# Palletizing cell for open crates

**Who and why**
- Small meat and food packers stack crates by hand at the end of one line, and the lifting wears people out.
- We build to order, one customer at a time, about 30 cells a year.

**What it is**
- A self-contained palletizing cell: a six-axis collaborative arm with a crate gripper, its controls and a short roller conveyor.

**Work**
- Open crates 600 x 400 x 200 mm outside and 565 x 365 mm inside, with a hand hole in each end: 90 mm wide, from 60 to 90 mm below the rim, in a 3 mm wall. Goods stay 100 mm below the rim.
- Full crate up to 6 kg; 10 kg at the arm's flange, gripper included.
- Crates arrive at 620 mm above the floor, up to 20 mm off line.
- Two pallets, 1200 x 800 x 144 mm: four crates a layer without gaps, five layers.
- Five crates a minute.

**Site**
- Floor area with both pallets: at most 2.4 x 2.5 m.
- Mass at most 320 kg. A pallet truck moves the cell: forks 160 mm wide, 540 mm over both, 85 mm high.
- Supply 400 V, 1.5 kW; air at 6 bar.
- Wet room with a hosed floor; IP54.

**Safety and standards**
- People work beside it without a fence: ISO/TS 15066.
- Emergency stop of category 1.
- No crate may fall when power or air fails.
- Tool flange ISO 9409-1-50-4-M6, so that other customers' grippers fit.

**Service**
- A joint can be changed on site with hand tools.

**Cost**
- At most 30,000 euros to make one cell.
- At most 15,000 euros of tooling in all.

# The design

**One shoulder between two pallets**

The floor area settles the layout first. Pallets lying across the cell would make it about 3 m wide, so they lie lengthways, one on each side of a narrow plinth 584 mm wide. With a little room beside the plinth that comes to about 2.25 m. The conveyor goes on one end. I make it 720 mm long, for one crate; room for a second crate would add 600 mm and break the 2.4 m.

The pallets take both long sides, so a separate control cabinet would have to add length. I put the arm on a post that rises through the cabinet instead.

The wrist's bending axis rides about 200 mm above a crate's rim. For the lowest layer it is at 544 mm; for the fifth, lifted 50 mm clear, at 1394 mm. A shoulder at 972 mm sits in the middle, so I need no lifting column.

The pick is the longest reach. The crate's centre stands 1088 mm from the base axis, against about 0.97 m for a far crate on a pallet. After the wrist's offsets the two links must span about 960 mm. I give them 612 and 572.3 mm, which keeps the elbow bent. The last offset of 115.7 mm brings the reach to 1300 mm.

**Torque at full stretch**

I count the 10 kg on top of the 2.8 kg gripper, to be safe: 12.8 kg x 9.81 x 1.3 m = 163 N m at the shoulder. The arm's own weight adds about 116 N m by estimate, so 279 N m.

A finished arm of this class would use up most of the cost allowance, so I build the arm from bought gears and frameless motors. Strain wave gears of 101:1 have a hollow middle for the wires, which a planetary gear of this size would not leave me. Three joint sizes cover six axes:

- Base and shoulder: the gear's average limit is 281 N m; the motor gives 4.3 x 101 x 0.65 = 282 N m.
- Elbow: 140 N m against 127 N m needed.
- Wrists: 32 N m against 22 N m.

The large motor's 2100 rpm gives 125 degrees a second at the joint; I use 120. The gear's crossed roller bearing carries the tilting load, so each joint needs no other main bearing.

The post is square tube, 140 x 5 mm. Under 279 N m it tilts about 0.12 mrad over its 668 mm, or 0.15 mm at full reach. An 80 mm tube would be nearly six times softer. The post stands on a 12 mm bed plate of 54 kg, which also keeps weight low. A 20 mm plate would add 36 kg and take the cell past 320 kg.

**Brakes that slip before something breaks**

When current fails, a spring drives a pin between the arms of a star on the motor shaft. A rigid star would send the whole shock into the gear, so mine is clamped between two linings. On the large joint 338 N x 2 x 0.35 x 17.5 mm = 4.1 N m, or about 420 N m at the output: above the weight, and a known limit for everything downstream. The elbow slips at about 220 N m and the wrists at 65.

In an emergency stop the motors do the braking. The 48 V goes 0.5 s later, and the pins drop into stars that stand still, except after a fast stretched move.

**Joints that twist on**

For service I want to part the arm at any joint. Plain flange screws would need access from inside a closed housing. Instead, hexagon screws wait half a turn loose, keyholes pass over their heads, and a short twist seats the flange. An open spanner tightens them from the side. Twelve M5 at 5.5 N m clamp with about 5.5 kN each; at a friction of 0.15 and a radius of 66.5 mm they hold about 660 N m, above the brake's 420. Two dog-point screws clock the flange. A rubber band covers the heads.

Supply and bus leads run through a tube in each motor shaft, with a small plug for each lead so that they pass one by one. The gripper's hoses and valve cable run outside in a conduit. That makes the joints' working range smaller than what the gears allow, but a hose can be changed without opening a joint.

**A crate with no free sides**

Four crates fill a pallet exactly, so nothing can grip them from outside, and an open crate offers no lid for suction. The gripper goes inside. Its jaws are 550 mm over the fingers, which leaves 7.5 mm at each end. They spread until the fingers stand 12 mm into the hand holes, with lips that the wall hangs behind. A rocker and two links make the jaws centre the crate. Piloted check valves hold the air, and the valve stays put without current.

The gripper needs a crate that stands still in a known place. Long guide and pusher board leave 420 mm for 400, and their lead-ins take another 13 mm on each side. The pusher's 25 mm stroke closes the play against the long guide.

**Wet floor, thirty cells**

Hosed floors rule out painted steel at plinth, cabinet and conveyor, where every scratch would rust. Their metalwork is 304, except for the galvanised mounting plates inside the cabinet: mostly sheet that is laser-cut and folded, and sawn tube, welded or screwed. None of it needs its own tools. The cabinet's skins lie on foam, and welded sills keep water off the wiring. The gripper's rails, carriages and pivot screws would rust here, and must become stainless.

The joint housings are hollow T shapes, 60 large ones a year. Dies would swallow the tooling money, and milling from solid would turn most of the block into chips. I sand-cast them in A356 round one core, with walls of about 4.5 mm, and machine the seats. The six caps are printed in resin, since moulds for three sizes would not pay. Shafts, flanges and tube ends are turned.

Controller, pendant, gears, motors, bearings, cylinders, valves and switchgear are bought.

**Building it**

Plinth, frame and post are welded first; then the controls and skins go in. Each drive is built on the bench, where a shim sets its brake spring. The arm is coupled from the foot outward, wired and capped. Gripper and hoses follow, then the conveyor. Two doors open to the controls once the pallet on that side is gone, and a cap comes off with three screws.

**Check against the brief**

- Fill height: met; the fingers reach 81 mm below the rim.
- Crate of 6 kg: met; 7.2 kg are left beside the gripper.
- 10 kg at the flange: met at rest on every axis while the load hangs below the flange; a full load held out sideways can overload the wrists, but an open crate is never turned on its side. At full stretch 10 kg and the arm's own weight take about 244 of the shoulder's 281 N m. With 12.8 kg counted, it has only 2 N m of rated torque to spare, and 51 N m up to its peak of 330, so stretched moves must be gentle.
- Feed at 620 mm: met on a level floor. The legs have no adjusters and need packing on a bad one.
- 20 mm off line: met, with 23 mm.
- Two pallets, five layers: reach met. The hoses hold wrist 1 to 80 degrees one way, and the lowest near crates need about 77 by estimate; to be tested. There are no hard stops; the safety board must guard the ranges.
- Five crates a minute: I budget about 8 s a cycle; to be tested.
- Floor area: met, about 2.1 x 2.25 m. The pallet sensors stand 21 mm proud of the plinth, where a careless driver can hit them; they need a guard.
- Mass: met, 290 kg.
- Pallet truck: met, in two loads. For plinth, cabinet and arm the pockets are 575 mm over both and 90 mm high. The conveyor is a stand of its own, which the forks take from the side: they pass between the soles, 563 mm apart for 540, and under the lowest rails, 90 mm above the floor for 85. Rails at 35 mm would be 50 mm too low, and the stand would have to be carried. The spare cable coiled beside one leg hangs a little higher than these rails, clear of the forks.
- 1.5 kW: to be tested. All direct-current outputs at their limits make 1368 W before losses. These may take only 132 W more, or the 48 V fuse must be set lower.
- Air at 6 bar: met; a 16 mm cylinder gives 121 N, twice the 59 N that a full crate weighs.
- IP54: to be tested, as is the cabinet's heat, since the vents have no fans.
- ISO/TS 15066: to be tested, once the speed allowed at contact, and the cycle it leaves, are worked out.
- Category 1 stop: missed at full stretch. The shoulder's spare 51 N m takes at most 51 x 0.5 / (12.8 x 1.3²) = 1.2 rad/s off a falling load in 0.5 s, of 2.1 at full speed. The delay must grow, or the speed there drop.
- No falling crate: to be tested. At full speed the brake pin gets only 1.1 to 1.5 mm into the star by estimate. Whether that depth bears the blow must be worked out first; if not, the pin needs a stronger spring.
- Tool flange: met; four M6 on a 50 mm circle, pilot 63 mm, dowel 6 mm.
- Joint change by hand: to be tested.
- Cost and tooling: not costed. Building the arm, sand casting, printed caps and folded sheet serve them.

design.py (build123d, millimetres) builds the pieces and their assembly, and ends with product, the parts list, where each made piece names the folder of its shop programs. Part 1 of 6:

FILE: design.py
"""Palletizing cell: a six-axis arm with a crate gripper, on a stainless cabinet, beside a roller conveyor."""

import math
from collections import defaultdict
from functools import cache
from itertools import groupby
from types import SimpleNamespace

from build123d import *


# ---- Fasteners. Screws that have no lock nut go in with thread locker, and the presses in the joints with retaining compound
PITCH = {2: 0.4, 3: 0.5, 4: 0.7, 5: 0.8, 6: 1, 8: 1.25, 12: 1.75}
CLEAR = {2: 2.4, 3: 3.4, 4: 4.5, 5: 5.5, 6: 6.6, 8: 9, 10: 11}
CORE = {2: 1.6, 3: 2.5, 4: 3.3, 5: 4.2, 6: 5, 8: 6.8}
CAP_HEAD = {2: 3.8, 3: 5.5, 4: 7, 5: 8.5, 6: 10, 8: 13}
COUNTERBORE = {3: 6, 4: 7.5, 5: 9.5, 6: 11}
HEX_HEAD = {3: (5.5, 2), 4: (7, 2.8), 5: (8, 3.5), 6: (10, 4)}
BUTTON_HEAD = {3: (5.7, 1.65), 4: (7.6, 2.2), 5: (9.5, 2.75), 6: (10.5, 3.3)}
RIVET_NUT = {4: (6, 9), 5: (7, 11), 6: (9, 13)}  # hole, and length as set
LOCK_NUT = {4: (7, 3.2, 5), 5: (8, 4.7, 6.2), 6: (10, 5.2, 7)}  # across flats, hexagon's height, whole height
SMALL_WASHER = {3: (6, 0.5), 4: (8, 0.5), 5: (9, 1)}
HEX_KEY = {2: 1.5, 3: 2.5, 4: 3, 5: 4, 6: 5, 8: 6}
PRESS, GLUE, SLIP, PLAY = 0.025, 0.03, 0.02, 0.05  # on the radius: interference, bond line, play of a small and of a large pilot
TUBE_GLUE, WELD_GAP = 0.15, 0.15  # a side; plugs and holes are fitted to the tube as it is delivered
EDGE_BREAK = 0.3  # cut edges that a hand meets are broken: small pieces are tumbled, large ones brushed

# ---- Arm: axes and pose
BASE_X, SEAT_Z, FOOT_H = 520, 791, 91
UPPER_ARM, FOREARM, TOOL_REACH = 612, 572.3, 92.2
YAW, RISE, FALL = 10, 42.3, 27.3  # the arm's plane from +x; upper arm above level; forearm below level
ELBOW_LIMIT, PAYLOAD, RATIO = 160, 10, 101

# ---- Arm: bayonet couplings. Hexagon screws with captive washers pass keyholes in a flange, and a rubber band covers their heads.
# After the twist an open torque spanner tightens them from the side: it has a lane 1 mm higher than it is thick, and the waist stands 1 mm clear of its head.
# Two alignment screws put their dog points into the flange's pilot: they clock it, and it can't turn back. lock: their thread and length
LARGE_RING = SimpleNamespace(name="Large", r=75, band=13, skin=2, rim=5, m=5, grip=10, count=12, bolt_r=66.5, key=10, neck=61, port=58, twist=8, pilot=8, lock=(6, 16), lock_z=4.8, lock_angle=90)
MEDIUM_RING = SimpleNamespace(name="Medium", r=60, band=11.5, skin=2, rim=4.5, m=4, grip=9, count=10, bolt_r=52, key=8.8, neck=47, port=45.5, twist=9, pilot=7.5, lock=(5, 16), lock_z=4.5, lock_angle=72)
BEND_RING = SimpleNamespace(name="Forearm", r=52, band=11.5, skin=2, rim=4.5, m=4, grip=9, count=8, bolt_r=44, key=8.8, port=37, twist=10, pilot=7.5, lock=(5, 16), lock_z=4.5, lock_angle=90)
SMALL_RING = SimpleNamespace(name="Small", r=45, band=11, skin=1.5, rim=4, m=3, grip=7.5, count=8, bolt_r=38.5, key=7, neck=34.5, port=34.5, twist=9, pilot=6.5, lock=(4, 10), lock_z=4, lock_angle=90)
SPANNER_ROOM, COUPLING_TORQUE = {3: 8.1, 4: 9.9, 5: 11}, {3: 1.2, 4: 2.8, 5: 5.5}  # from a screw's axis to the waist; N m
DOG = {4: (2.5, 2), 5: (3.5, 2.5), 6: (4, 3)}  # ISO 4028: diameter and length
FLANGE_FACE, PILOT_WALL, PORT_ROOM, PORT_STEP, SLIDE_RING, BAND_STRETCH = 2.5, 3, 0.5, 2, 1, 0.021
NOTCH_D, NOTCH_OUT, NOTCH_H = 4, 0.5, 4  # a gauge in the notches of flange and housing finds an axis' zero again

# ---- Arm: what all joints share
WALL, RIB = 4.5, 4
CAP_SLANT, CAP_TILT, CAP_WALL, CAP_GAP, CAP_FOAM = 13, 3, 2.5, 2, 3
# A cap's skirt goes into a bored pilot of the housing, and its three pillars are screwed down on cast bosses: it touches nothing of the drive.
CAP_PILOT, CAP_PLAY, CAP_SKIRT, PILOT_STEP, PILOT_CUTTER = 3.5, 0.15, (2, 3), 80, 16  # the wall left at the pilot; the skirt's wall and depth; the angle at which the pilot's floor steps down
CAP_SCREWS, CAP_SCREW_IN, CAP_FLOOR, CAP_GRIP, CAP_BOSS, CAP_PILLAR, CAP_WELL = (60, 180, 300), 7, 14, 6, (3.75, 10), 3.3, (3.1, 4.5)
JOURNAL, BEARING_R, BEARING_W, BEARING_LIP = 10, 16, 7, 14  # ball bearing 6804
BEARING_SEAT, REAR_SEAT, WAVE_GAP = BEARING_R - 0.01, BEARING_R + 0.015, 1  # N7 at the gear; the rear ring slides on a wave washer to its place, and is bonded there
GREASE_R, GREASE_TAP, GREASE_PORTS = 19.5, 8, (0, 180)  # filler and vent
GREASE_WALL, GREASE_WALL_LAP, SEAL_BOSS, SHAFT_SEAL = 2, 1.5, (18, 5), (16, 4)  # shaft seal 25 x 32 x 4
SHAFT_BORE, SHAFT_SEAT, SHAFT_COLLAR, SHAFT_END, SHAFT_FLATS = 7.5, 11.5, 12.5, 9, 17
TUBE_R, TUBE_WALL = 7, 1
SPIGOT, SEAL_W, SEAL_LIP, CAN_END = 1.5, 4, 0.3, 9.5
STAR_T, STAR_TIP, STAR_UNDERCUT, STAR_PLAY, STAR_GAP, LINING_T, THRUST_T, HUB_BOSS, HUB_LIP = 2.5, 8, 2, 0.15, 0.8, 0.8, 1, 11, 0.75
SHIM_R, SHIM_T, SPRING_SET = 12.5, 0.5, 0.6  # the middle one of the shims; the part of its travel by which the disc spring is pressed
ENCODER_R, ENCODER_W, ENCODER_COLLAR, ENCODER_SEAT, READ_R, READ_H, READ_GAP = 14, 2.5, (12, 3.5), 1.5, 12, 3, 0.5
ENCODER_JOURNAL, ENCODER_BEARING_R, ENCODER_BEARING_W, ENCODER_BEARING_LIP, ENCODER_BEARING_Z = 7.5, 12, 5, 8.9, 7  # ball bearing 6802, and its height over the ring's face
ENCODER_BEARING_SEAT = ENCODER_BEARING_R - 0.01  # N7
ENCODER_TOP, WIRE_BUSH = ENCODER_BEARING_Z + ENCODER_BEARING_W + 0.5, (5, 9, 4, 1)  # flanged bush 10 x 12 x 5: radii of bore and flange, lengths of shank and flange
SOLENOID, SOLENOID_LUGS, PIN_Z, PIN_R, PIN_EDGE, PIN_STROKE, PIN_GUIDE, PIN_GUIDE_SCREWS = (13, 10, 10), (-3, 16), 5, 2.5, 0.1, 4, (8, 24, 10), 15
BOARD_T, BOARD_HOLE, BOARD_LIFT, BOARD_NOTCH, PLATE_LIFT, PLATE_T, HARNESS_LIFT = 1.6, 8, 15, 10, 12, 3, 21
# Supply and bus have a plug for each lead, so that they pass the wire tubes one after another; a motor's plug passes the slot in its can.
BULLET, BULLET_PIN, BUS_PLUG, BUS_PINS, PLUG_ROW, PLUG_PITCH, PLUG_MOUTH = (5.6, 5.6, 13), 3, (5.6, 4.4, 9), (0.8, 2), 8.5, 5.5, 3.5
HEAVY_PLUG = SimpleNamespace(name="Heavy", size=(10, 21, 8.3), pitch=6.4, pin=2.6, slot=9, amps=30, grams=7)
LIGHT_PLUG = SimpleNamespace(name="Light", size=(8, 12, 5.3), pitch=3.5, pin=1.7, slot=7, amps=15, grams=2.5)
BRAKE_PLUG, BRAKE_PINS, BRAKE_PLUG_IN, BRAKE_NOTCH, BRAKE_NOTCH_IN = (5.8, 7.4, 9.8), (1, 2.5), 10, 6, 2  # from the board's edge
HEAT_BLOCK, HEAT_BLOCK_AT, PAD_GAP, GAP_PAD = (6, 20), (-10, -1.5), 2.2, 1.5  # over the bridge, from the motor plug


def joint_size(ring, **sizes):
    """One joint size with its heights along the axis, from the coupling face (z = 0) toward the cap."""
    s = SimpleNamespace(name=ring.name, ring=ring, r=ring.r, m=ring.m, **sizes)
    s.pitch_r = s.gear * 1.27
    s.hub = ring.band + SEAL_W - 1  # the output flange meets the circular spline
    s.race = s.hub + s.spline_w  # the output bearing begins
    s.brim = s.race + s.race_w  # the flexspline's brim begins
    s.can = s.brim + s.brim_t
    s.shoulder = s.can + s.can_t
    s.ledge = s.shoulder + s.ledge_t
    s.stack = s.can + GREASE_WALL + 1 + s.winding
    s.stack_top = s.stack + s.stack_w
    s.rear = s.stack_top + s.winding + 1.5
    s.can_top = s.rear + CAN_END
    s.star = s.can_top + PIN_Z - STAR_T / 2
    s.thrust = s.star - GLUE - LINING_T - THRUST_T
    s.spring = s.thrust - s.disc[1] - (1 - SPRING_SET) * s.disc[2]
    s.shim = s.spring - SHIM_T
    s.board = s.can_top + BOARD_LIFT
    s.encoder = s.board - READ_H - READ_GAP - ENCODER_W
    s.reading = s.board + BOARD_T + READ_H + READ_GAP
    s.plate = s.board + BOARD_T + PLATE_LIFT
    s.top = s.centre + s.crown
    s.parting = s.centre + s.r + 2 - s.r * math.tan(math.radians(CAP_SLANT))  # on the axis
    s.can_r = s.motor_r + 3.5
    s.rotor_seat = s.stack_top + 2 - s.web
    return s


# rated is the lesser of the gear's highest average torque and the motor's steady torque through the ratio at 65 %; peak is the controller's limit.
# disc: the brake spring's diameter, thickness, free cone height and force as set. With two linings at a friction of 0.35 the brakes slip at 4.1, 2.2 and 0.64 N m:
# 420, 220 and 65 N m at the joints, against 279, 127 and 22 N m of weight at full reach.
# arms: at full speed a gap of the star is open for 5.0, 4.6 and 4.2 ms, in which 0.4 N drives the 3.2 g pin 1.5, 1.3 and 1.1 mm in.
LARGE = joint_size(LARGE_RING, centre=90, branch=86, branch_r=74, blend=8, flange_t=16, crown=84, ribs=(75, 105, 135, 165, 195, 225, 255, 285),
                   gear=32, gear_r=71, split_r=56.5, gear_bolt_r=66, out_bolt_r=50, bolts=12, out_bolts=16, gear_screw=40, out_screw=35, out_grip=8,
                   spline_w=14, race_w=25, brim_t=3, can_t=5, ledge_t=13, gear_grams=2940,
                   motor_r=57.5, gap_r=43.5, rotor_r=36, stack_w=25, winding=6.5, slots=24, web=14, torque=4.3, amps=22, rpm=2100, motor_grams=(920, 367),
                   lead_d=2.4, plug=HEAVY_PLUG, disc=(35.5, 0.7, 1, 338), lining=(15, 20), star_r=25, arms=4, post_r=55, posts=(45, 135, 225, 315), board_r=66, plug_r=52, lead_angle=90,
                   gear_torque=281, rated=281, peak=330, speed=120)
MEDIUM = joint_size(MEDIUM_RING, centre=68, branch=72, branch_r=59, blend=7, flange_t=14, crown=69, ribs=(75, 105, 165, 195, 255, 285),
                    gear=25, gear_r=55, split_r=43.5, gear_bolt_r=51, out_bolt_r=38.5, bolts=12, out_bolts=16, gear_screw=35, out_screw=30, out_grip=7,
                    spline_w=10, race_w=20, brim_t=3, can_t=4.5, ledge_t=11, gear_grams=1310,
                    motor_r=42.5, gap_r=31.5, rotor_r=25.5, stack_w=23, winding=5.5, slots=18, web=12, torque=2.4, amps=20, rpm=3100, motor_grams=(464, 191),
                    lead_d=2.4, plug=HEAVY_PLUG, disc=(31.5, 0.6, 0.75, 217), lining=(12, 16.5), star_r=21, arms=3, post_r=42, posts=(45, 135, 225, 315), board_r=52, plug_r=39, lead_angle=90,
                    gear_torque=140, rated=140, peak=150, speed=180)
SMALL = joint_size(SMALL_RING, centre=62, branch=53.7, branch_r=44, blend=7, flange_t=11.5, crown=54, ribs=(),
                   gear=17, gear_r=40, split_r=30.2, gear_bolt_r=37, out_bolt_r=27, bolts=12, out_bolts=16, gear_screw=30, out_screw=25, out_grip=5,
                   spline_w=7, race_w=17, brim_t=2.5, can_t=4, ledge_t=10, gear_grams=570,
                   motor_r=30, gap_r=21.5, rotor_r=16.5, stack_w=10, winding=4.5, slots=18, web=16, torque=0.5, amps=5.5, rpm=4000, motor_grams=(138, 54),
                   lead_d=1.8, plug=LIGHT_PLUG, disc=(25.5, 0.4, 0.5, 83), lining=(9.5, 12.5), star_r=17, arms=3, post_r=29, posts=(60, 180, 300), board_r=38, plug_r=25, lead_angle=120,
                   gear_torque=51, rated=32, peak=56, speed=180)
SIZES, COOLED = (LARGE, MEDIUM, SMALL), (LARGE, MEDIUM)  # a wrist's bridge loses 1 W, and needs no heat block

# ---- Arm: foot, links, tool flange
FOOT_R, FOOT_T, FOOT_BOLT_R, FOOT_POCKET, FOOT_DOWEL, FOOT_DOWEL_DEPTH, FOOT_DOWELS = 95, 12, 85, 9, 8, 10, (45, 225)
FOOT_DOWEL_R, FOOT_SLOT, FOOT_WASHER = 82, 10, 1.6
ENTRY_ANGLE, ENTRY_R, ENTRY_Z, ENTRY_SEAT, ENTRY_L = 135, 84, 26, 28, 30
ENTRY_D, ENTRY_PITCH, ENTRY_THREAD, ARM_CABLE_D = 16, 1.5, 10, 9  # cable gland M16 x 1.5, EN 60423
FOOT_EARTH, EARTH_POCKET = (77.5, 112), (14, 7)  # radius and angle; width and depth
UPPER_TUBE, TUBE_LAP = (110, 2.5), 30
TUBE_PIN = (4, 6)  # it clocks each end while its glue sets, so that the axes are parallel
FORE_TUBE = (80, 2)
SHOULDER_END = SimpleNamespace(name="Shoulder tube end", ring=LARGE_RING, tube=UPPER_TUBE, cone=28, length=32, pin=9)
ELBOW_END = SimpleNamespace(name="Elbow tube end", ring=MEDIUM_RING, tube=UPPER_TUBE, cone=18, length=21, pin=9)
BEND_END = SimpleNamespace(name="Forearm tube end", ring=BEND_RING, tube=FORE_TUBE, cone=26, length=30, pin=25)
WRIST_END = SimpleNamespace(name="Wrist tube end", ring=SMALL_RING, tube=FORE_TUBE, cone=15, length=18, pin=9)
BEND_X, BEND_Z, BEND_FLANGE = 70, 59.8, 14
UPPER_SPAN = UPPER_ARM - LARGE.branch - MEDIUM.branch
FORE_SPAN = FOREARM - BEND_X - SMALL.branch
TOOL_H = TOOL_REACH - SMALL.centre
TOOL_R, TOOL_FACE, TOOL_STEP, TOOL_RECESS, TOOL_BOLT_R, TOOL_DOWEL = 44, 31.5, 6.5, 15.75, 25, 6  # ISO 9409-1-50-4-M6
TOOL_ROOM, TOOL_DOWEL_DEPTH, SOCKET_Z, SOCKET_ANGLE = 16, 8, 9, 135
HARNESS_R, HARNESS_PITCH, HARNESS_HOLE = 7.8, 2.8, 1.8  # the arm's wires: bend radius, pitch, and their holes in the tool board
TOOL_BOARD_R, TOOL_BOARD_LIFT, TOOL_POST_R, TOOL_POSTS, TOOL_PADS_R = 30, 1.5, 25.5, (90, 270), 25
LEAD_CLAMP_LIFT, LEAD_CLAMP_T, LEAD_CLAMP_W, LEAD_WINDOW, LEAD_JAW, LEAD_JAW_SCREWS = 3, 5, 8, (2, 8.6), (5, 22), 15  # it takes the harness' twist off the tool board
CONDUIT_D, CONDUIT_BORE, CONDUIT_PITCH, CONDUIT_RIB, CONDUIT_PAST, HOLDER_LIFT, HOLDER_W = 38, 28, 11, 5, 16, 44, 24
UPPER_HOLDERS, FORE_HOLDERS = (144, 496), (114, 477)  # from the link's first axis

# ---- Gripper, below the tool flange's face
SPACER_R, SPACER_BORE, SPACER_H, COLLAR_R, COLLAR_H, SPACER_FLOOR = 37.5, 30.5, 127, 43, 15, 8
SPACER_RELIEF, RELIEF_Z = 35, (-116, -11)
SPACER_BOLT_R, WINDOW, WINDOW_Z = 34, (22, 84), -72
FRAME_DOWEL, FRAME_DOWELS, FRAME_DOWEL_DEPTH = (4, 14), (65, 245), 5
FRAME_DOWEL_SLOT = 4.5  # in the spacer, along the line of the dowels: the first one locates the frame, the second only clocks it
FRAME_T, FRAME_L, FRAME_W, CROSS_L, CROSS_W, FRAME_HUB = 10, 474, 42, 344, 26, 41
SPUR_Y, SPUR_X, SPUR_W, PROBE_X, VALVE_X, TWIN_PORT = 118, (-44, 118), 30, 100, 45, 7
VALVE_CLIP, VALVE_CABLE_D = (-36, 126), 5  # the clip that takes the cable's pull ahead of the valve's coil
RAIL_X, RAIL_L, RAIL_PITCH, RAIL_H, CARRIAGE_X, CARRIAGE_L, CARRIAGE_HOLES = 197.5, 75, 25, 13, 185, 45.4, (20, 20)  # miniature rail 12, long carriage
BLOCK_X, BLOCK_W, BLOCK_T, BLOCK_UP, BLOCK_H, BLOCK_HOLE, JAW_SCREWS = (168, 238), 44, 12, 8, 35, (213, 20), (187, 220)
JAW_T, JAW_STROKE = 8, 25
JAW = [(140, 28, 3), (242, 26, 3), (248, -4, 4), (263, -15, 4), (263, -32, 3), (248, -34, 3), (248, -47, 3), (270, -47, 0.8), (270, -44, 1), (275, -44, 2), (275, -62, 4),
       (238, -62, 5), (184, -13, 8), (140, -9, 3)]  # x, height over the frame, radius
# A rocker under the frame and two links make the jaws move as one, so that they centre the crate
ROCKER_R, ROCKER_W, ROCKER_HUB, ROCKER_T, LINK_W, LINK_T, PIVOT_D, PIVOT_BUSH, PIVOT_WASHER, PIVOT_PLAY = 45, 16, 10, 10, 16, 8, 6, 8, 1.6, 0.2
BRIDGE_X, BRIDGE_L, BRIDGE_SCREWS = 237, 18, 9
SWITCH_Z, GRIP_STROKE = -50, 19.5  # a cylinder's switch at home; the stroke at which the jaws meet the crate
CYLINDER_X, CYLINDER_Z, CYLINDER_PORTS, LUG_T, LUG_W, LUG_H, LUG_SCREWS = 140, 39, (-69, -6), 12, 35, 53, 26
# Windows in the frame: middle, length and width
FRAME_WINDOWS = (((83, 0), 106, 26), ((194, 10.5), 72, 7.5), ((194, -10.5), 72, 7.5), ((0, 59), 12, 82))
SPUR_WINDOWS = (((0, -126), 12, 38), ((76, SPUR_Y), 20, 15), ((9, SPUR_Y), 28, 15))
PAD_Y, PAD, PAD_LIP, PAD_SKIRT, PAD_LEAD, PAD_PLAY, PAD_SCREWS = 158, (44, 28, 28), (6, 9), (8, 24), 3, 0.2, 14

# ---- Plinth
CELL_L, PLINTH_W, PLINTH_H, DECK_T, DECK_R = 1220, 584, 150, 3, 4
TOE_W, TOE_L, TOE_WALL, TOE_CORNER, PLUG_T, TOE_SCREWS = 90, 896, 3, 6, 6, (62, 122)
FORKS, FORK_W, FORK_H, TUNNEL_T, TUNNEL_R = (387, 724), 238, 90, 5, 7  # a pallet truck's forks are 85 high
BED, BED_X = (1060, 540, 12), 566
POST_W, POST_WALL, POST_CORNER, SEAT_T, SEAT_SCREWS = 140, 5, 12, 12, 84
POST_PLUG_T, POST_PLUG_OUT, SEAT_DOWEL, SEAT_DOWELS = 14, 4, 10, 100  # the faced plug stands clear of its weld
BRACKET, BRACKET_T, BRACKET_SCREWS, BRACKET_Z, ANCHOR_X = (72, 44, 36), 4, 22, 23, 50
END_BRACKETS, TOE_BRACKETS = 205, 333
PALLET_SENSOR, PALLET_SCREWS, SENSOR_SLEEVE = (525, 112), (-75, 22), 12

# ---- Cabinet
CABINET_W, CABINET_TOP, SKIN, LIP, LIP_PLAY = 260, 735, 2, 20, 0.5
BAR, BAR_WALL, BAR_CORNER, MULLION = 25, 3, 4, 50
PANEL_W, PANEL_EDGE, SCREW_Z = 609, 16, (166, 429, 692)
# Top and panels each lie on a closed loop of foam, on the frame's ground welds. The heads of their rivet nuts stop them at a third of squeeze
GASKET_T, GASKET_GAP, GASKET_W, NUT_HEAD = 3, 2, 21, 9
SILL_H, SILL_WALL = 20, 2  # welded all round to the deck, the sills keep wash water out
APRON, TOP_HOLE, CONDUIT_WAY, CABLE_WAY = (290, 606, 172), (372, 595, 146), (400, 10), (328, -38)  # from x, to x, and width
POST_COLLAR, RUBBER_GRIP = (12, 6), 0.5  # width and height; by how much a side the rubber's holes are smaller than what they grip
POST_CONDUIT, POST_HOLDER_Z, SADDLE, SADDLE_SCREWS = (735.5, 747.5), 754, (4, 92, 20), 76
POST_LEADS, CONDUIT_SEAL_H, CONDUIT_SEAL_BITE = ((-4, -4, 8), (4, 4, 8), (-5, 5, 5)), 10, 1  # place and diameter of the hoses and the cable in the conduit's seal
CLIP_AT, CLIP_WALL, CLIP_T = (-32, 590), 2.3, 1.6  # the clip that holds the arm's cable to the post
DOOR_FOAM, GROMMET_D = 14, 14
DOOR_W, DOOR_H, DOOR_Z, DOOR_D, DOOR_GAP, DOOR_LAND = 550, 540, 438, 10, 2, 32
HINGE_Z, HINGE_H, HINGE_LEAF, HINGE_OUT, HINGE_SCREWS = (295, 585), 48, 25, 18, 26
LOCK_Z, LOCK_IN, LOCK_D, LOCK_FLATS, LOCK_PLAY = (238, 635), 60, 20, 18, 0.2
BUTTON_Y, BUTTON_Z, LAMP_Z, BUTTON_HOLE, LEGEND = 54, 650, 587, 22.5, (28, 38, 1.5)
VENT, VENT_HOLE, VENT_SCREWS, VENT_Y, VENT_Z = 150, 110, (80, 126), -34, (240, 634)
ISOLATOR, GLANDS, AIR_INLET = (74, 676), ((72, 612), (68, 300), (68, 240), (-80, 370)), (-80, 460)
ISOLATOR_SCREWS, ISOLATOR_FLANGE, GLAND_HOLE = 36, 4, 20.5  # the four-hole front mounting of cam switches, 36 x 36
GLAND_SEAL, GLAND_BITE = (19.5, 24, 1.5), 0.25  # the sealing washer under a gland, and its squeeze
GLAND_SEAT = GLAND_SEAL[2] - GLAND_BITE
HOOK_X, HOOK_Z, HOOK, HOOK_T = (215, 1030), (355, 615), (20, 48, 40), 5
PLATE_Z, DIN_Z, DIN_L, DIN_SCREWS, DECK_HOLE = (385, 702), 520, 360, 320, 610
EARTH, EARTH_BAR, EARTH_PITCH, LUG_REACH = (-139, 420), (100, 12, 8), 14, 20
LUG_RING = 5  # a ring terminal lies on its stud's flange all round
DECK_STUD, DOOR_STUD, VENT_STUD = (150, -40), (-170, 335), (20, 520)
CONTROLLER, CONTROLLER_X, CONTROLLER_FEET, CONTROLLER_SOCKETS = (451, 150, 168), 878, (475, 110), (-190, -150, 150, 190)
CONTROLLER_EARTH = -102  # its earth terminal
CONNECTOR_D, CONNECTOR_L, MAINS_PLUG_D = 26, 120, 56
PENDANT, PENDANT_AT, PENDANT_TILT, PENDANT_SCREWS = (300, 232, 44), (-5, 772), 60, (200, 50)
SCREEN, SCREEN_Y, PENDANT_STOP, PENDANT_POWER = (247, 175), 105, (-30, 213), (10, 213)
CRADLE_T, CRADLE_FOOT, CRADLE_BAR = 3, (100, 244, 4), 88
CRADLE_H, CRADLE_WING, CRADLE_SCREWS, CHEEK_SCREWS, CHEEK_LIP, CHEEK_TAB = 80, 24, 160, (24, 66), 24, 62

# ---- Conveyor
ROLLERS, ROLLER_X, ROLLER_PITCH, ROLLER_Z, ROLLER_D, ROLLER_WALL, MOTOR_ROLLER = 16, 1352, 43.3, 605, 30, 1.5, 8
LANE, SIDE_T, SHELF_T, SIDE_X, SIDE_Z = 480, 5, 3, (1305, 2025), (502, 614)
AXLE_D, ROLLER_PLAY, END_CAP, DRIVE_HEAD, CAP_LAP, CAP_SEAT, CAP_RELIEF, PIN_D = 10, 1, 8, 42, 15, 14, 7.5, 3
CAP_BEARING = (9.5, 5)  # ball bearing 6800: radius and width
BELT_D, BELT_R, BELT_Y = 3, 13, (209, 223)
LEG, LEG_WALL, LEG_CORNER, LEG_X, LEG_TOP, LEG_SCREWS, SOLE = 40, 2, 4, (1362, 1985), 575, (522, 558), (60, 90, 4)
LONG_RAILS, CROSS_RAILS = (110, 360, 478), (110, 478)  # a pallet truck's forks pass under the lowest, as in the plinth's tunnels
STOP_Z, STOP_WING, STOP_SCREWS = (524, 640), 30, (545, 585)
GUIDE, GUIDE_Z, GUIDE_GAPS, FAR_GUIDE_Y, FAR_GUIDE, SHORT_GUIDE = (15, 32), 640, (2, 11), 210, 700, 240
GUIDE_EDGE, PUSHER_PLATE = 3, (150, 3)
LEAD_IN, LEAD_ANGLE = 13, 15  # at the ends of long guide and pusher board that a crate meets
ROD_D, ROD_L, CLAMP, CLAMP_Z, CLAMP_SCREWS = 12, 100, (30, 15, 145), 512, (528, 568)
PUSHER_X, PUSHER_Z, PUSHER_Y, PUSHER_BOARD, PUSHER_STROKE = 1672, 668, -210, (700, 15, 52), 25
PUSHER_BODY, PUSHER_SCREWS, HOOD_TOP, HOOD_L, HOOD_NOSE = (75, 130, 36), 50, 718, 205, (90, 32)
SHELF_Z, SHELF_SCREWS, STOP_BOX, STATION = 633, 575, (1802, 325), (1680, 325)
STOP_SIZE, STATION_SIZE, BOX_SEAM, BOX_ARCH, STATION_GLAND, STATION_GLAND_Z = (68, 68), (140, 68), 27, (14, 3), (16, 18), 20
SHELF_X, SHELF_OUT, SHELF_EDGE = (1592, 1833), 362, 20
PUSHER_LOW_SCREWS, GUSSET_L, GUSSET_IN = 530, 110, 1
JUNCTION, JUNCTION_X, JUNCTION_SCREWS = (235, 80, 180), 1502, 180
SENSOR_GAPS, SENSOR_SCREWS = (1, 4, 13), (566, 586)

# ---- Worked out
FRAME_IN = SKIN + GASKET_GAP
BAR_X, BAR_Y = FRAME_IN + BAR / 2, CABINET_W / 2 - FRAME_IN - BAR / 2
FRAME_TOP = CABINET_TOP - FRAME_IN - BAR
RAIL_Z, SILL_Z = FRAME_TOP + BAR / 2, PLINTH_H + SILL_H / 2
CROSS_BARS = (BAR_X, CRADLE_BAR, CELL_L - BAR_X)
PANEL_X = (BAR_X - PANEL_EDGE + PANEL_W / 2, CELL_L - BAR_X + PANEL_EDGE - PANEL_W / 2)
PANEL_Z = (PLINTH_H + 1, CABINET_TOP - 2 * SKIN - 1)  # up under the top's lip
PANEL_SCREWS = PANEL_W - 2 * PANEL_EDGE
DECK_X = (DECK_T, CELL_L - TOE_W)
BED_Z = FORK_H + TUNNEL_T
SIDE_OUT = LANE / 2 + SIDE_T
LEG_Y = LANE / 2 - LEG / 2
ROLLER_XS = [ROLLER_X + k * ROLLER_PITCH for k in range(ROLLERS)]
BETWEEN_ROLLERS = [x + ROLLER_PITCH / 2 for x in ROLLER_XS]
GUIDE_X = [BETWEEN_ROLLERS[k] for k in GUIDE_GAPS]
SENSOR_X = [BETWEEN_ROLLERS[k] for k in SENSOR_GAPS]
ROLLER_END = LANE / 2 - ROLLER_PLAY
ROLLER_TUBE = 2 * ROLLER_END - END_CAP - DRIVE_HEAD
CONVEYOR_MID = sum(SIDE_X) / 2
UP = (Align.CENTER, Align.CENTER, Align.MIN)
DOWN = (Align.CENTER, Align.CENTER, Align.MAX)


# ======== Sketches and features that many pieces use
def polar(r, angle, z=0):
    return Vector(r * math.cos(math.radians(angle)), r * math.sin(math.radians(angle)), z)


def chamfered(profile):
    """The corners of a turned profile of (r, z) or (r, z, chamfer)."""
    points = []
    for before, corner, after in zip(profile[-1:] + profile, profile, profile[1:] + profile[:1]):
        at = Vector(*corner[:2])
        points += [at + (Vector(*other[:2]) - at).normalized() * corner[2] for other in (before, after)] if len(corner) > 2 else [at]
    return [(p.X, p.Y) for p in points]


def half_section(profile):
    """A turned profile, ready to revolve about Z."""
    with BuildSketch(Plane.XZ) as sketch:
        Polygon(*chamfered(profile), align=None)
    return sketch.sketch


def outline(corners, plane=Plane.XY):
    """A polygon of (x, y) or (x, y, radius)."""
    with BuildSketch(plane) as sketch:
        Polygon(*[c[:2] for c in corners], align=None)
        for c in corners:
            if len(c) > 2:
                fillet(sketch.vertices().sort_by_distance((*c[:2], 0))[0], c[2])
    return sketch.sketch


def strip(path, t, r, plane):
    """The section of bent sheet: path is one face, the metal lies to its left, r is the inside radius."""
    points = [Vector(*p) for p in path]
    ways = [(b - a).normalized() for a, b in zip(points, points[1:])]
    face, back = [], []
    for point, a, b in zip(points, ways[:1] + ways, ways + ways[-1:]):
        moved = point + Vector(-a.Y - b.Y, a.X + b.X) * (t / (1 + a.dot(b)))
        turn = a.cross(b).Z
        radii = ((), ()) if abs(turn) < 1e-6 else ((r + t,), (r,)) if turn > 0 else ((r,), (r + t,))
        face.append((point.X, point.Y, *radii[0]))
        back.append((moved.X, moved.Y, *radii[1]))
    return outline(face + back[::-1], plane)


def cut_edges(sheet, t):
    """The square edges that the laser leaves on both faces of a sheet t thick, without those of its round holes."""
    normals = defaultdict(list)
    for face in sheet.faces():
        for edge in face.edges():
            normals[edge].append(face.normal_at(edge @ 0.5))
    return ShapeList(edge for edge, sides in normals.items() if sides[0].dot(sides[-1]) < 0.5 and not edge.is_closed and not math.isclose(edge.length, t, abs_tol=1e-4))


def box_section(w, h, wall, corner, plane=Plane.XY):
    with BuildSketch(plane) as sketch:
        RectangleRounded(w, h, corner)
        RectangleRounded(w - 2 * wall, h - 2 * wall, corner - wall, mode=Mode.SUBTRACT)
    return sketch.sketch


def band_section(inner, outer, z0, z1):
    return half_section([(inner, z0), (outer, z0), (outer, z1), (inner, z1)])


@cache
def blind_thread(m, grip):
    """A tapped hole down from z = 0 for a screw that goes in by grip, with its run-out and drill point."""
    thread, core = grip + 1.5 * PITCH[m], CORE[m] / 2
    drilled = thread + 2 * PITCH[m]
    with BuildPart() as hole:
        revolve(half_section([(0, 0), (m / 2, 0), (m / 2, -thread), (core, -thread), (core, -drilled), (0, -drilled - core * math.tan(math.radians(20)))]), Axis.Z)
    return hole.part


def blind_ream(d, depth):
    """A dowel's slip hole down from z = 0, with what the drill leaves below it."""
    core = d / 2 - 0.1
    with BuildPart() as hole:
        revolve(half_section([(0, 0), (d / 2 + 0.01, 0), (d / 2 + 0.01, -depth), (core, -depth), (core, -depth - 0.5), (0, -depth - 0.5 - core * math.tan(math.radians(20)))]), Axis.Z)
    return hole.part


def facing(at, way):
    """A place whose Z points along way."""
    return Plane(origin=at, z_dir=way).location


def circle_of(r, angles, z=0):
    return [Rot(0, 0, a) * Pos(r, 0, z) for a in angles]


def evenly(count, shift=0.5):
    return [(k + shift) * 360 / count for k in range(count)]


def grid(dx, dy, z=0):
    return [Pos(i * dx / 2, j * dy / 2, z) for i in (-1, 1) for j in (-1, 1)]


FLIP = Rot(180, 0, 0)


# ======== Standard parts
@cache
def make_screw(standard, m, length):
    with BuildPart() as screw:
        revolve(half_section([(0, 0), (0, -length), (m / 2, -length, 0.12 * m), (m / 2, 0)]), Axis.Z)
        if standard == "ISO4017":
            flats, height = HEX_HEAD[m]
            with BuildSketch():
                RegularPolygon(flats / 2, 6, major_radius=False)
            extrude(amount=height)
        elif standard == "ISO4026":
            with BuildSketch():
                RegularPolygon(m / 4, 6, major_radius=False)
            extrude(amount=-length / 2, mode=Mode.SUBTRACT)
        else:
            across, height = (CAP_HEAD[m], m) if standard == "ISO4762" else BUTTON_HEAD[m]
            crown = [(across / 2, height, 0.05 * m)] if standard == "ISO4762" else [(across / 2, 0.2 * height), (0.41 * across, 0.65 * height), (0.25 * across, height)]
            revolve(half_section([(0, 0), (across / 2, 0), *crown, (0, height)]), Axis.Z)
            with BuildSketch(Plane.XY.offset(height)):
                RegularPolygon(HEX_KEY[m] / 2 * (1 if standard == "ISO4762" else 0.8), 6, major_radius=False)
            extrude(amount=-0.55 * height, mode=Mode.SUBTRACT)
    return screw.part


def coupling_screw_length(ring):
    return ring.grip + ring.rim + SMALL_WASHER[ring.m][1]


def make_coupling_screw(ring):
    across, thick = SMALL_WASHER[ring.m]
    with BuildPart() as screw:
        Cylinder(across / 2, thick, align=UP)
        with Locations((0, 0, thick)):
            add(make_screw("ISO4017", ring.m, coupling_screw_length(ring)))
    return screw.part


def make_nut(m, flats, height):
    with BuildPart() as nut:
        with BuildSketch():
            RegularPolygon(flats / 2, 6, major_radius=False)
            Circle(m / 2, mode=Mode.SUBTRACT)
        extrude(amount=height)
    return nut.part


def make_lock_nut(m):
    flats, hexagon, height = LOCK_NUT[m]
    with BuildPart() as nut:
        add(make_nut(m, flats, hexagon))
        revolve(half_section([(m / 2, hexagon), (0.47 * flats, hexagon), (0.4 * flats, height), (m / 2, height)]), Axis.Z)
    return nut.part


def make_rivet_nut(m):
    """Set flush with the face z = 0."""
    hole, length = RIVET_NUT[m]
    with BuildPart() as nut:
        revolve(half_section([(m / 2, 0), (hole / 2, 0), (hole / 2, -length, 0.4), (m / 2, -length)]), Axis.Z)
    return nut.part


def make_spacer_nut():
    """A rivet nut M4 whose thick head stands under the skin's inner face, z = 0."""
    with BuildPart() as nut:
        with Locations((0, 0, -GASKET_GAP)):
            add(make_sleeve(2, NUT_HEAD / 2, GASKET_GAP))
            add(make_rivet_nut(4))
    return nut.part


def make_dowel(d, length):
    with BuildPart() as pin:
        revolve(half_section([(0, 0), (d / 2, 0, 0.6), (d / 2, length, 0.6), (0, length)]), Axis.Z)
    return pin.part


def standoff_thread(length):
    return min(8, length - 1)


def make_standoff(length):
    with BuildPart() as standoff:
        with BuildSketch():
            RegularPolygon(2.75, 6, major_radius=False)
        extrude(amount=length)
        Cylinder(1.5, 6, align=DOWN)
        with Locations((0, 0, length)):
            Hole(1.5, standoff_thread(length))
    return standoff.part


def make_sleeve(inner, outer, length):
    """Any plain ring or length of round tube."""
    with BuildPart() as sleeve:
        revolve(band_section(inner, outer, 0, length), Axis.Z)
    return sleeve.part


def make_set_screw(m, length, point):
    """point: the profile of its dog or cone, from the axis outward and up from the tip."""
    with BuildPart() as screw:
        revolve(half_section([(0, 0), *[(r, z - length, *more) for r, z, *more in point], (m / 2, 0)]), Axis.Z)
        with BuildSketch():
            RegularPolygon(m / 4, 6, major_radius=False)
        extrude(amount=-m / 2, mode=Mode.SUBTRACT)
    return screw.part


def make_alignment_screw(ring):
    m, length = ring.lock
    d, long = DOG[m]
    return make_set_screw(m, length, [(0, 0), (d / 2 - SLIP, 0, 0.3), (d / 2 - SLIP, long), (m / 2, long, 0.3)])


def make_cone_screw():
    return make_set_screw(2, 4, [(0, 0), (0.25, 0), (1, 0.75)])


def make_shoulder_screw(length):
    """ISO 7379, shoulder 6, thread M5; the shoulder's end is at z = 0."""
    head = length + 4.5
    with BuildPart() as screw:
        revolve(half_section([(0, head), (0, -9.5), (2.5, -9.5, 0.48), (2.5, -2.4), (1.93, -2.4), (1.93, 0), (3, 0, 0.18), (3, length - 2), (2.82, length - 2), (2.82, length), (5, length), (5, head, 0.4)]), Axis.Z)
        with BuildSketch(Plane.XY.offset(head)):
            RegularPolygon(1.5, 6, major_radius=False)
        extrude(amount=-2.4, mode=Mode.SUBTRACT)
    return screw.part


def make_wave_washer():
    """Three waves and a gap, as fitted; free, it is 2.5 high."""
    with BuildPart() as washer:
        for angle in range(15, 346, 15):
            with BuildSketch(Plane.XZ.rotated((0, 0, angle))):
                with Locations((BEARING_R - 1, WAVE_GAP / 2 + 0.45 * math.sin(math.radians(3 * angle)))):
                    Rectangle(1.6, 0.3)
        loft()
    return washer.part


# ======== Arm: couplings
def coupling_bolts(ring, z=0):
    return circle_of(ring.bolt_r, evenly(ring.count), z)


def keyholes(ring):
    with BuildSketch() as sketch:
        for angle in evenly(ring.count):
            seat, mouth = polar(ring.bolt_r, angle), polar(ring.bolt_r, angle + ring.twist)
            SlotCenterPoint((seat + mouth) / 2, seat, CLEAR[ring.m])
            with Locations(mouth):
                Circle(ring.key / 2)
    return sketch.sketch


def waist(ring):
    return ring.bolt_r - SPANNER_ROOM[ring.m]


def coupling_profile(ring):
    """Pilot, keyhole flange and the start of the waist."""
    inner = ring.port - PILOT_WALL
    return [(inner, -FLANGE_FACE), (inner, -ring.pilot, 0.3), (ring.port - PLAY, -ring.pilot, 0.5), (ring.port - PLAY, 0), (ring.r - ring.skin, 0, 0.3), (ring.r - ring.skin, ring.rim), (waist(ring), ring.rim)]


def lock_places(ring, r):
    """On the axes of the alignment screws, looking outward."""
    return [Rot(0, 0, ring.lock_angle + half) * facing((r, 0, -ring.lock_z), (1, 0, 0)) for half in (0, 180)]


def dog_holes(ring):
    with BuildPart() as holes:
        with Locations(*lock_places(ring, ring.port)):
            Cylinder(DOG[ring.lock[0]][0] / 2, 10, align=DOWN)
    return holes.part


def lock_threads(ring):
    with BuildPart() as holes:
        with Locations(*lock_places(ring, ring.port - 1)):
            Cylinder(ring.lock[0] / 2, ring.r - ring.port + 3, align=UP)
    return holes.part


def port_cut(ring):
    """Pilot bore and ring of threads in the face z = 0 that a keyhole flange is bolted to."""
    depth = ring.pilot + PORT_ROOM
    with BuildPart() as cut:
        revolve(half_section([(0, 0), (ring.port + 0.4, 0), (ring.port, -0.4), (ring.port, -depth), (0, -depth)]), Axis.Z)
        with Locations(*coupling_bolts(ring)):
            add(blind_thread(ring.m, ring.grip))
        add(lock_threads(ring))
    return cut.part


def notch_place(r, z):
    return Pos(-r - NOTCH_OUT, 0, z)


def cover_band_wall(ring):
    """Its bore is smaller than the flange that it is stretched over."""
    return round(ring.skin + BAND_STRETCH * (ring.r - ring.skin), 1)


def make_cover_band(ring):
    return make_sleeve(ring.r - cover_band_wall(ring), ring.r, ring.band - SLIDE_RING)


def slide_ring_profile(s):
    return [(s.r - 1.9, 0), (s.r, 0), (s.r, SLIDE_RING), (s.r - 1.9, SLIDE_RING)]


def make_slide_ring(s):
    with BuildPart() as ring:
        revolve(half_section(slide_ring_profile(s)), Axis.Z)
    return ring.part


# ======== Arm: joint housing and cap
def branch_plane(s):
    return Plane(origin=(s.branch, 0, s.centre), x_dir=(0, 0, 1), z_dir=(1, 0, 0))


def slanted(z, angle):
    """A plane through the joint's axis that rises toward the branch."""
    return Plane(origin=(0, 0, z), x_dir=polar(1, 0).rotate(Axis.Y, -angle), z_dir=Vector(0, 0, 1).rotate(Axis.Y, -angle))


def gear_bolts(s, z):
    return circle_of(s.gear_bolt_r, evenly(s.bolts, 0), z)


@cache
def housing_skin(name):
    """Barrel and branch with their blend, running on past all three faces."""
    s = {size.name: size for size in SIZES}[name]
    with BuildPart() as skin:
        with Locations((0, 0, -20)):
            Cylinder(s.r, s.top + 60, align=UP, rotation=(0, 0, 180))
        with BuildSketch(branch_plane(s).offset(20)):
            Circle(s.branch_r)
        extrude(amount=-s.branch - 20)
        fillet([e for e in skin.edges() if e.geom_type not in (GeomType.CIRCLE, GeomType.LINE)], s.blend)
    return skin.part


def pilot_floor(s, angle):
    """The pilot of the cap is bored deeper on the low side of the slanted rim, beyond PILOT_STEP."""
    lowest = 180 if PILOT_STEP < angle < 360 - PILOT_STEP else PILOT_STEP
    return round(s.parting + polar(s.r, lowest).X * math.tan(math.radians(CAP_SLANT)) - CAP_SKIRT[1] - 0.5, 1)


def cap_bolts(s, above=0):
    """On the bosses' tops; x points outward."""
    return [Rot(0, 0, angle) * Pos(s.r - CAP_SCREW_IN, 0, pilot_floor(s, angle) + above) for angle in CAP_SCREWS]


def cap_boss(stock):
    """It hangs on the barrel's wall, and runs out into it below."""
    r, high = CAP_BOSS
    with BuildPart() as boss:
        with BuildSketch(Plane.XY.offset(stock)):
            SlotCenterPoint((r / 2, 0), (0, 0), 2 * r)
        extrude(amount=-stock - high - 2 * r)
        split(bisect_by=Plane(origin=(-r, 0, -high), z_dir=(1, 0, 1)), keep=Keep.TOP)
    return boss.part


def cap_pilot(s):
    r = s.r - CAP_PILOT
    with BuildPart() as pilot:
        with BuildSketch(Plane.XY.offset(pilot_floor(s, 180))):
            SlotArc(CenterArc((0, 0), r - PILOT_CUTTER / 2, PILOT_STEP, 360 - 2 * PILOT_STEP, mode=Mode.PRIVATE), PILOT_CUTTER)
        extrude(amount=pilot_floor(s, 0) - pilot_floor(s, 180))
        with Locations((0, 0, pilot_floor(s, 0))):
            Cylinder(r, s.crown, align=UP)
    return pilot.part


def housing_room(s, stock=0, past=15):
    """The hollow of barrel and branch; with stock, as the core leaves it."""
    inner, mouth = s.r - WALL, s.ring.port - PORT_STEP
    with BuildPart() as room:
        with BuildSketch(branch_plane(s).offset(past)):
            Circle(mouth)
        extrude(amount=-past - s.branch + 10)
        with BuildSketch(branch_plane(s).offset(-s.flange_t)):
            Circle(s.branch_r - WALL - 0.5)
        extrude(amount=s.flange_t - s.branch + 10)
        Cylinder(s.r - 0.5, s.ledge, align=UP, rotation=(0, 0, 180), mode=Mode.SUBTRACT)
        barrel = [(0, -past), (s.gear_r - stock, -past), (s.gear_r - stock, s.shoulder - stock), (s.can_r + 0.7 - stock, s.shoulder - stock),
                  (s.can_r + 0.7 - stock, s.ledge), (inner, s.ledge), (inner, s.top + past), (0, s.top + past)]
        with BuildPart(mode=Mode.PRIVATE) as bore:
            revolve(half_section(barrel), Axis.Z)
        add(bore.part, rotation=(0, 0, 180))
        for angle in s.ribs:
            plane, top = Plane.XZ.rotated((0, 0, angle)), min(s.board, s.parting - s.r / 4) - 3
            extrude(outline([(inner + 1, s.ledge - 1), (inner + 1, top), (inner - 2, top), (inner - 6, s.ledge - 1)], plane), RIB / 2, both=True, mode=Mode.SUBTRACT)
        with Locations(*cap_bolts(s)):
            add(cap_boss(stock), mode=Mode.SUBTRACT)
    return room.part


def make_housing(s):
    ring = s.ring
    with BuildPart() as housing:
        add(housing_skin(s.name))
        split(bisect_by=Plane.XY.offset(ring.band - SLIDE_RING), keep=Keep.TOP)
        split(bisect_by=branch_plane(s), keep=Keep.BOTTOM)
        split(bisect_by=slanted(s.parting, CAP_SLANT), keep=Keep.BOTTOM)
        add(housing_room(s), mode=Mode.SUBTRACT)
        add(cap_pilot(s), mode=Mode.SUBTRACT)
        with Locations(*cap_bolts(s)):
            add(blind_thread(3, CAP_GRIP), mode=Mode.SUBTRACT)
        revolve(band_section(s.r - 2, 2 * s.r, 0, ring.band), Axis.Z, mode=Mode.SUBTRACT)  # seat of the slide ring
        with Locations((0, 0, ring.band - SLIDE_RING)):
            Cone(s.gear_r + 0.4, s.gear_r - 0.6, 1, align=UP, mode=Mode.SUBTRACT)  # lead-in for gear and seal
        with Locations(branch_plane(s)):
            add(port_cut(ring), mode=Mode.SUBTRACT)
        with Locations(*gear_bolts(s, s.shoulder)):
            Cylinder(s.m / 2, s.ledge_t, align=UP, mode=Mode.SUBTRACT)
        with Locations(notch_place(s.r, ring.band)):
            Cylinder(NOTCH_D / 2, NOTCH_H, align=UP, mode=Mode.SUBTRACT)
    return housing.part


def cap_seat(s):
    return slanted(s.parting, CAP_SLANT).offset(CAP_GAP)


def make_cap(s):
    skirt, (wall, deep), (well, well_wall) = s.r - CAP_PILOT - CAP_PLAY, CAP_SKIRT, CAP_WELL
    with BuildPart() as cap:
        with Locations((0, 0, s.centre)):
            Cone(s.r, s.r - 2, s.crown + 10, align=UP)
        split(bisect_by=slanted(s.top, CAP_TILT), keep=Keep.BOTTOM)
        fillet(cap.faces().sort_by(Axis.Z)[-1].edges(), 5)
        with BuildSketch(cap_seat(s)):  # the rim
            Ellipse((s.r + 0.3) / math.cos(math.radians(CAP_SLANT)), s.r + 0.3)
        extrude(amount=2.5, dir=(0, 0, 1))
        split(bisect_by=cap_seat(s), keep=Keep.TOP)
        with BuildPart():  # the skirt
            Cylinder(skirt, s.top, align=UP)
            split(bisect_by=slanted(s.parting - deep, CAP_SLANT), keep=Keep.TOP)
            split(bisect_by=cap_seat(s).offset(1), keep=Keep.BOTTOM)
        with BuildPart(mode=Mode.SUBTRACT):
            Cylinder(s.r - WALL, s.top + 10, align=UP)
            split(bisect_by=cap_seat(s).offset(1), keep=Keep.TOP)
            Cylinder(skirt - wall, s.top + 10, align=UP)
            split(bisect_by=slanted(s.top - CAP_WALL, CAP_TILT), keep=Keep.BOTTOM)
            with Locations(*cap_bolts(s, CAP_FLOOR - CAP_WALL)):
                Cylinder(well_wall, s.crown, align=UP, mode=Mode.SUBTRACT)
        with Locations(*cap_bolts(s)):  # the pillars set the gasket's squeeze
            Cylinder(CAP_PILLAR, CAP_FLOOR, align=UP)
            Cylinder(CLEAR[3] / 2, CAP_FLOOR, align=UP, mode=Mode.SUBTRACT)
        with Locations(*cap_bolts(s, CAP_FLOOR)):
            Cylinder(well, s.crown, align=UP, mode=Mode.SUBTRACT)
    return cap.part


def make_cap_gasket(s):
    stretch, inner = 1 / math.cos(math.radians(CAP_SLANT)), s.r - CAP_PILOT + 0.5
    with BuildPart() as gasket:
        with BuildSketch():
            Ellipse(s.r * stretch, s.r)
            Ellipse(inner * stretch, inner, mode=Mode.SUBTRACT)
        extrude(amount=-CAP_FOAM)  # squeezed against the housing
    return gasket.part


# ======== Arm: the drive inside a joint
def output_bolts(s, z):
    return circle_of(s.out_bolt_r, evenly(s.out_bolts, 0), z)


def output_screw_z(s):
    return s.race + s.out_grip - s.out_screw


def output_flange_profile(s):
    top, floor = s.hub + SPIGOT, s.hub + SPIGOT - BEARING_W
    roof = s.ring.band - SLIDE_RING  # the seal runs on the neck above it
    return [(TUBE_R + GLUE, -FLANGE_FACE, 0.5), *coupling_profile(s.ring), (waist(s.ring), roof), (s.ring.neck, roof),
            (s.ring.neck, s.hub, 0.5), (s.pitch_r + 1.5 - SLIP, s.hub), (s.pitch_r + 1.5 - SLIP, top, 0.4),
            (BEARING_SEAT, top, 0.4), (BEARING_SEAT, floor), (BEARING_LIP, floor), (BEARING_LIP, floor - 1), (TUBE_R + GLUE, floor - 1, 0.4)]

def make_output_flange(s):
    with BuildPart() as flange:
        revolve(half_section(output_flange_profile(s)), Axis.Z)
        extrude(keyholes(s.ring), s.ring.rim, mode=Mode.SUBTRACT)
        with Locations(*output_bolts(s, output_screw_z(s))):
            Cylinder(CLEAR[s.m] / 2, s.hub, align=UP, mode=Mode.SUBTRACT)
            Cylinder(COUNTERBORE[s.m] / 2, s.hub, align=DOWN, mode=Mode.SUBTRACT)
        with Locations(*circle_of(GREASE_R, GREASE_PORTS, -FLANGE_FACE)):
            Cylinder(1.5, GREASE_TAP, align=UP, mode=Mode.SUBTRACT)
            Cylinder(CORE[3] / 2, FLANGE_FACE + s.hub + SPIGOT, align=UP, mode=Mode.SUBTRACT)
        add(dog_holes(s.ring), mode=Mode.SUBTRACT)
        with Locations(notch_place(s.r - s.ring.skin, 0)):
            Cylinder(NOTCH_D / 2, s.ring.rim, align=UP, mode=Mode.SUBTRACT)
    return flange.part


def make_output_seal(s):
    z, neck = s.ring.band - SLIDE_RING / 2, s.ring.neck
    with BuildPart() as seal:
        revolve(half_section([(s.gear_r, z), (s.gear_r, z + SEAL_W, 0.4), (s.gear_r - 1.5, z + SEAL_W), (s.gear_r - 1.5, z + 1.2), (neck + 2, z + 1.2),
                              (neck + 1.5, z + 2.7), (neck, z + 2.7), (neck - SEAL_LIP, z + 2), (neck + 1, z)]), Axis.Z)
    return seal.part


def make_circular_spline(s):
    with BuildPart() as spline:
        revolve(half_section([(s.pitch_r + 1.5, s.hub), (s.split_r - 0.2, s.hub, 0.4), (s.split_r - 0.2, s.race), (s.pitch_r + 0.6, s.race),
                              (s.pitch_r + 0.6, s.hub + 2), (s.pitch_r + 1.5, s.hub + 2)]), Axis.Z)
        with Locations(*output_bolts(s, s.race)):
            Hole(CLEAR[s.m] / 2)
    return spline.part


def make_flexspline(s):
    bore = s.pitch_r - 0.5
    with BuildPart() as hat:
        revolve(half_section([(bore, s.hub + 2.5), (s.pitch_r + 0.5, s.hub + 2.5), (s.pitch_r + 0.5, s.race), (s.pitch_r, s.race + 1), (s.pitch_r, s.can - 1),
                              (s.split_r + 0.1, s.can - 1), (s.split_r + 0.1, s.brim), (s.gear_r - 0.1, s.brim), (s.gear_r - 0.1, s.can), (s.split_r, s.can),
                              (s.split_r - 0.5, s.can - 0.5), (bore, s.can - 0.5)]), Axis.Z)
        with Locations(*gear_bolts(s, s.can)):
            Hole(CLEAR[s.m] / 2)
    return hat.part


def make_wave_generator(s):
    rim, hub = s.pitch_r - 0.6, SHAFT_SEAT + 4
    web = [(rim - 7, s.race), (rim - 8, s.race - 2), (hub, s.race - 2)] if rim - 8 > hub else [(hub, s.race)]
    with BuildPart() as cam:
        revolve(half_section([(SHAFT_SEAT, s.hub + 2.5), (rim, s.hub + 2.5, 0.3), (rim, s.race, 0.3), *web, (hub, s.race + 4), (SHAFT_SEAT, s.race + 4, 0.2)]), Axis.Z)
    return cam.part


def raceway(s, r):
    """The V in which the crossed rollers run."""
    mid = s.race + s.race_w / 2
    return [(r, mid - 2), (r + 1.2, mid), (r, mid + 2)]


def make_inner_race(s):
    r = s.split_r - 0.1
    with BuildPart() as race:
        revolve(half_section([(s.pitch_r + 1, s.race), (r, s.race), *raceway(s, r), (r, s.brim - 1), (s.pitch_r + 1, s.brim - 1)]), Axis.Z)
        with Locations(*output_bolts(s, s.race)):
            Cylinder(s.m / 2, s.out_grip + 2, align=UP, mode=Mode.SUBTRACT)
    return race.part


def make_outer_race(s):
    r = s.split_r + 0.1
    with BuildPart() as race:
        revolve(half_section([(s.gear_r - PLAY, s.race + 2, 0.3), (s.gear_r - PLAY, s.brim, 0.3), (r, s.brim), *raceway(s, r)[::-1], (r, s.race + 2)]), Axis.Z)
        with Locations(*gear_bolts(s, s.brim)):
            Hole(CLEAR[s.m] / 2)
    return race.part


def lead_r(s):
    return (s.motor_r + s.gap_r) / 2 - 2


def lead_slot(s):
    """Its x runs along the slot."""
    return Rot(0, 0, s.lead_angle) * Pos(lead_r(s), 0, s.can_top) * Rot(0, 0, 90)


def pin_guide_place(s):
    return Rot(0, 0, -s.lead_angle) * Pos(s.star_r + STAR_GAP + PIN_GUIDE[0] / 2, 0, s.can_top)


def pin_guide_screws(z):
    return [Pos(0, y * PIN_GUIDE_SCREWS / 2, z) for y in (-1, 1)]


def solenoid_place(s):
    return pin_guide_place(s) * Pos((PIN_GUIDE[0] + SOLENOID[0]) / 2, 0)


def solenoid_screws(z):
    return [Pos(SOLENOID_LUGS[0], y * SOLENOID_LUGS[1] / 2, z) for y in (-1, 1)]


def motor_can_profile(s):
    seat, room, floor, recess = s.motor_r + GLUE, s.motor_r - 1, s.rear + BEARING_W + WAVE_GAP, s.motor_r + GREASE_WALL_LAP
    return [(recess, s.can, 0.3), (s.gear_r - PLAY, s.can, 0.3), (s.gear_r - PLAY, s.shoulder, 0.5), (s.can_r, s.shoulder), (s.can_r, s.can_top, 0.5),
            (BEARING_LIP, s.can_top, 0.3), (BEARING_LIP, floor), (REAR_SEAT, floor), (REAR_SEAT, s.rear, 0.4),
            (room, s.rear), (room, s.stack_top), (seat, s.stack_top), (seat, s.can + GREASE_WALL, 0.5), (recess, s.can + GREASE_WALL)]


def make_motor_can(s):
    with BuildPart() as can:
        revolve(half_section(motor_can_profile(s)), Axis.Z)
        with Locations(*gear_bolts(s, s.shoulder)):
            Hole(CLEAR[s.m] / 2, s.can_t)
        with Locations(*circle_of(s.post_r, s.posts, s.can_top)):
            add(blind_thread(3, 6), mode=Mode.SUBTRACT)
        with Locations(*[solenoid_place(s) * hole for hole in solenoid_screws(0)]):
            add(blind_thread(2, 4), mode=Mode.SUBTRACT)
        with Locations(*[pin_guide_place(s) * hole for hole in pin_guide_screws(0)]):
            Hole(2, CAN_END)
        with BuildSketch(lead_slot(s)):
            SlotCenterToCenter(s.plug.size[1], s.plug.slot)
        extrude(amount=-CAN_END, mode=Mode.SUBTRACT)
    return can.part


def grease_wall_profile(s):
    rim, boss, low, high = s.motor_r + GREASE_WALL_LAP - GLUE, SEAL_BOSS[0], s.can - SEAL_BOSS[1], s.can + GREASE_WALL
    seat, floor = SHAFT_SEAL[0], low + SHAFT_SEAL[1]
    return [(seat, low, 0.4), (boss, low, 0.4), (boss, s.can), (rim, s.can, 0.2), (rim, high, 0.3), (BEARING_LIP, high, 0.3), (BEARING_LIP, floor), (seat, floor)]


def make_grease_wall(s):
    """Bonded into the can's mouth, it keeps the gear's grease from motor, brake and encoders."""
    with BuildPart() as wall:
        revolve(half_section(grease_wall_profile(s)), Axis.Z)
    return wall.part


def make_shaft_seal():
    """Its lip looks toward the gear, at z = 0."""
    outer, wide, shaft = *SHAFT_SEAL, SHAFT_COLLAR
    with BuildPart() as seal:
        revolve(half_section([(outer, 0), (outer, wide, 0.3), (shaft + 0.8, wide), (shaft - SEAL_LIP, 1.2), (shaft + 0.2, 0.4), (shaft + 1.2, 0.4), (shaft + 1.7, wide - 1), (outer - 1, wide - 1), (outer - 1, 0)]), Axis.Z)
    return seal.part


def make_stator(s):
    outer, inner, low, high = s.motor_r - 2, s.gap_r + 1.3, s.stack - s.winding, s.stack_top + s.winding
    with BuildPart() as stator:
        revolve(half_section([(s.gap_r, s.stack), (inner, s.stack), (inner, low, 1.2), (outer, low, 1.2), (outer, s.stack), (s.motor_r, s.stack),
                              (s.motor_r, s.stack_top), (outer, s.stack_top), (outer, high, 1.2), (inner, high, 1.2), (inner, s.stack_top), (s.gap_r, s.stack_top)]), Axis.Z)
        with Locations(*circle_of(s.gap_r, evenly(s.slots), s.stack)):  # slot mouths between the teeth
            Box(2, 1.2, s.stack_w, align=UP, mode=Mode.SUBTRACT)
    return stator.part


def make_rotor(s):
    outer = s.gap_r - 0.6
    with BuildPart() as rotor:
        revolve(band_section(s.rotor_r, outer, s.stack - 2, s.stack_top + 2), Axis.Z)
        with Locations(*circle_of(outer, evenly(s.slots + 2), s.stack - 2)):  # gaps between the magnets
            Box(4, 0.6, s.stack_w + 4, align=UP, mode=Mode.SUBTRACT)
    return rotor.part


def rotor_hub_profile(s):
    low, high, r = s.stack - 4, s.stack_top + 2, s.rotor_r - GLUE
    cup = [(SHAFT_SEAT, s.rotor_seat, 0.4), (r - 4, s.rotor_seat), (r - 4, low, 0.3)] if s.rotor_seat > low else [(SHAFT_SEAT, low, 0.4)]
    return [*cup, (r + 2, low, 0.3), (r + 2, low + 2), (r, low + 2), (r, high, 0.5), (SHAFT_SEAT, high, 0.3)]


def set_screw_place(s, r):
    return facing((r, 0, s.rotor_seat + s.web / 2), (1, 0, 0))


def set_screw_well(s):
    """How deep the hole is clear before its thread begins."""
    return max(0, s.rotor_r - SHAFT_SEAT - 7)


def make_rotor_hub(s):
    """Pressed on the shaft; a set screw under the magnets holds it when it is hot."""
    with BuildPart() as hub:
        revolve(half_section(rotor_hub_profile(s)), Axis.Z)
        with Locations(set_screw_place(s, s.rotor_r)):
            Hole(2, s.rotor_r - JOURNAL)
            if set_screw_well(s):
                Hole(CLEAR[4] / 2, set_screw_well(s))
    return hub.part


def motor_shaft_profile(s):
    low, high, seat = s.hub + SPIGOT - BEARING_W, s.encoder + ENCODER_W - HUB_LIP, SHAFT_SEAT + PRESS
    return [(SHAFT_BORE, low, 0.3), (JOURNAL, low, 0.4), (JOURNAL, low + BEARING_W), (seat, low + BEARING_W, 0.4), (seat, s.race + 4), (SHAFT_COLLAR, s.race + 4, 0.4),
            (SHAFT_COLLAR, s.rotor_seat), (seat, s.rotor_seat), (seat, s.rear, 0.4), (JOURNAL, s.rear), (JOURNAL, s.shim, 0.2), (SHAFT_END, s.shim),
            (SHAFT_END, high, 0.3), (SHAFT_BORE, high, 0.3)]


def make_motor_shaft(s):
    with BuildPart() as shaft:
        revolve(half_section(motor_shaft_profile(s)), Axis.Z)
        with Locations(*[(0, y * (SHAFT_FLATS / 2 + 1), s.shim) for y in (-1, 1)]):  # flats that drive the thrust washer
            Box(2 * SHAFT_END, 2, BOARD_LIFT, align=UP, mode=Mode.SUBTRACT)
    return shaft.part


def wire_tube_length(s):
    """It ends in the encoder's hub."""
    return math.floor(2 * (FLANGE_FACE + s.reading + ENCODER_W + ENCODER_COLLAR[1])) / 2


def encoder_seat(s):
    """The hole in the wire tube that the cone of the encoder hub's screw sits in."""
    return Pos(0, 0, s.reading + FLANGE_FACE) * encoder_screw(TUBE_R)


def make_wire_tube(s):
    with BuildPart() as tube:
        revolve(band_section(TUBE_R - TUBE_WALL, TUBE_R, 0, wire_tube_length(s)), Axis.Z)
        with Locations(encoder_seat(s)):
            Hole(ENCODER_SEAT / 2, 2 * TUBE_WALL)
    return tube.part
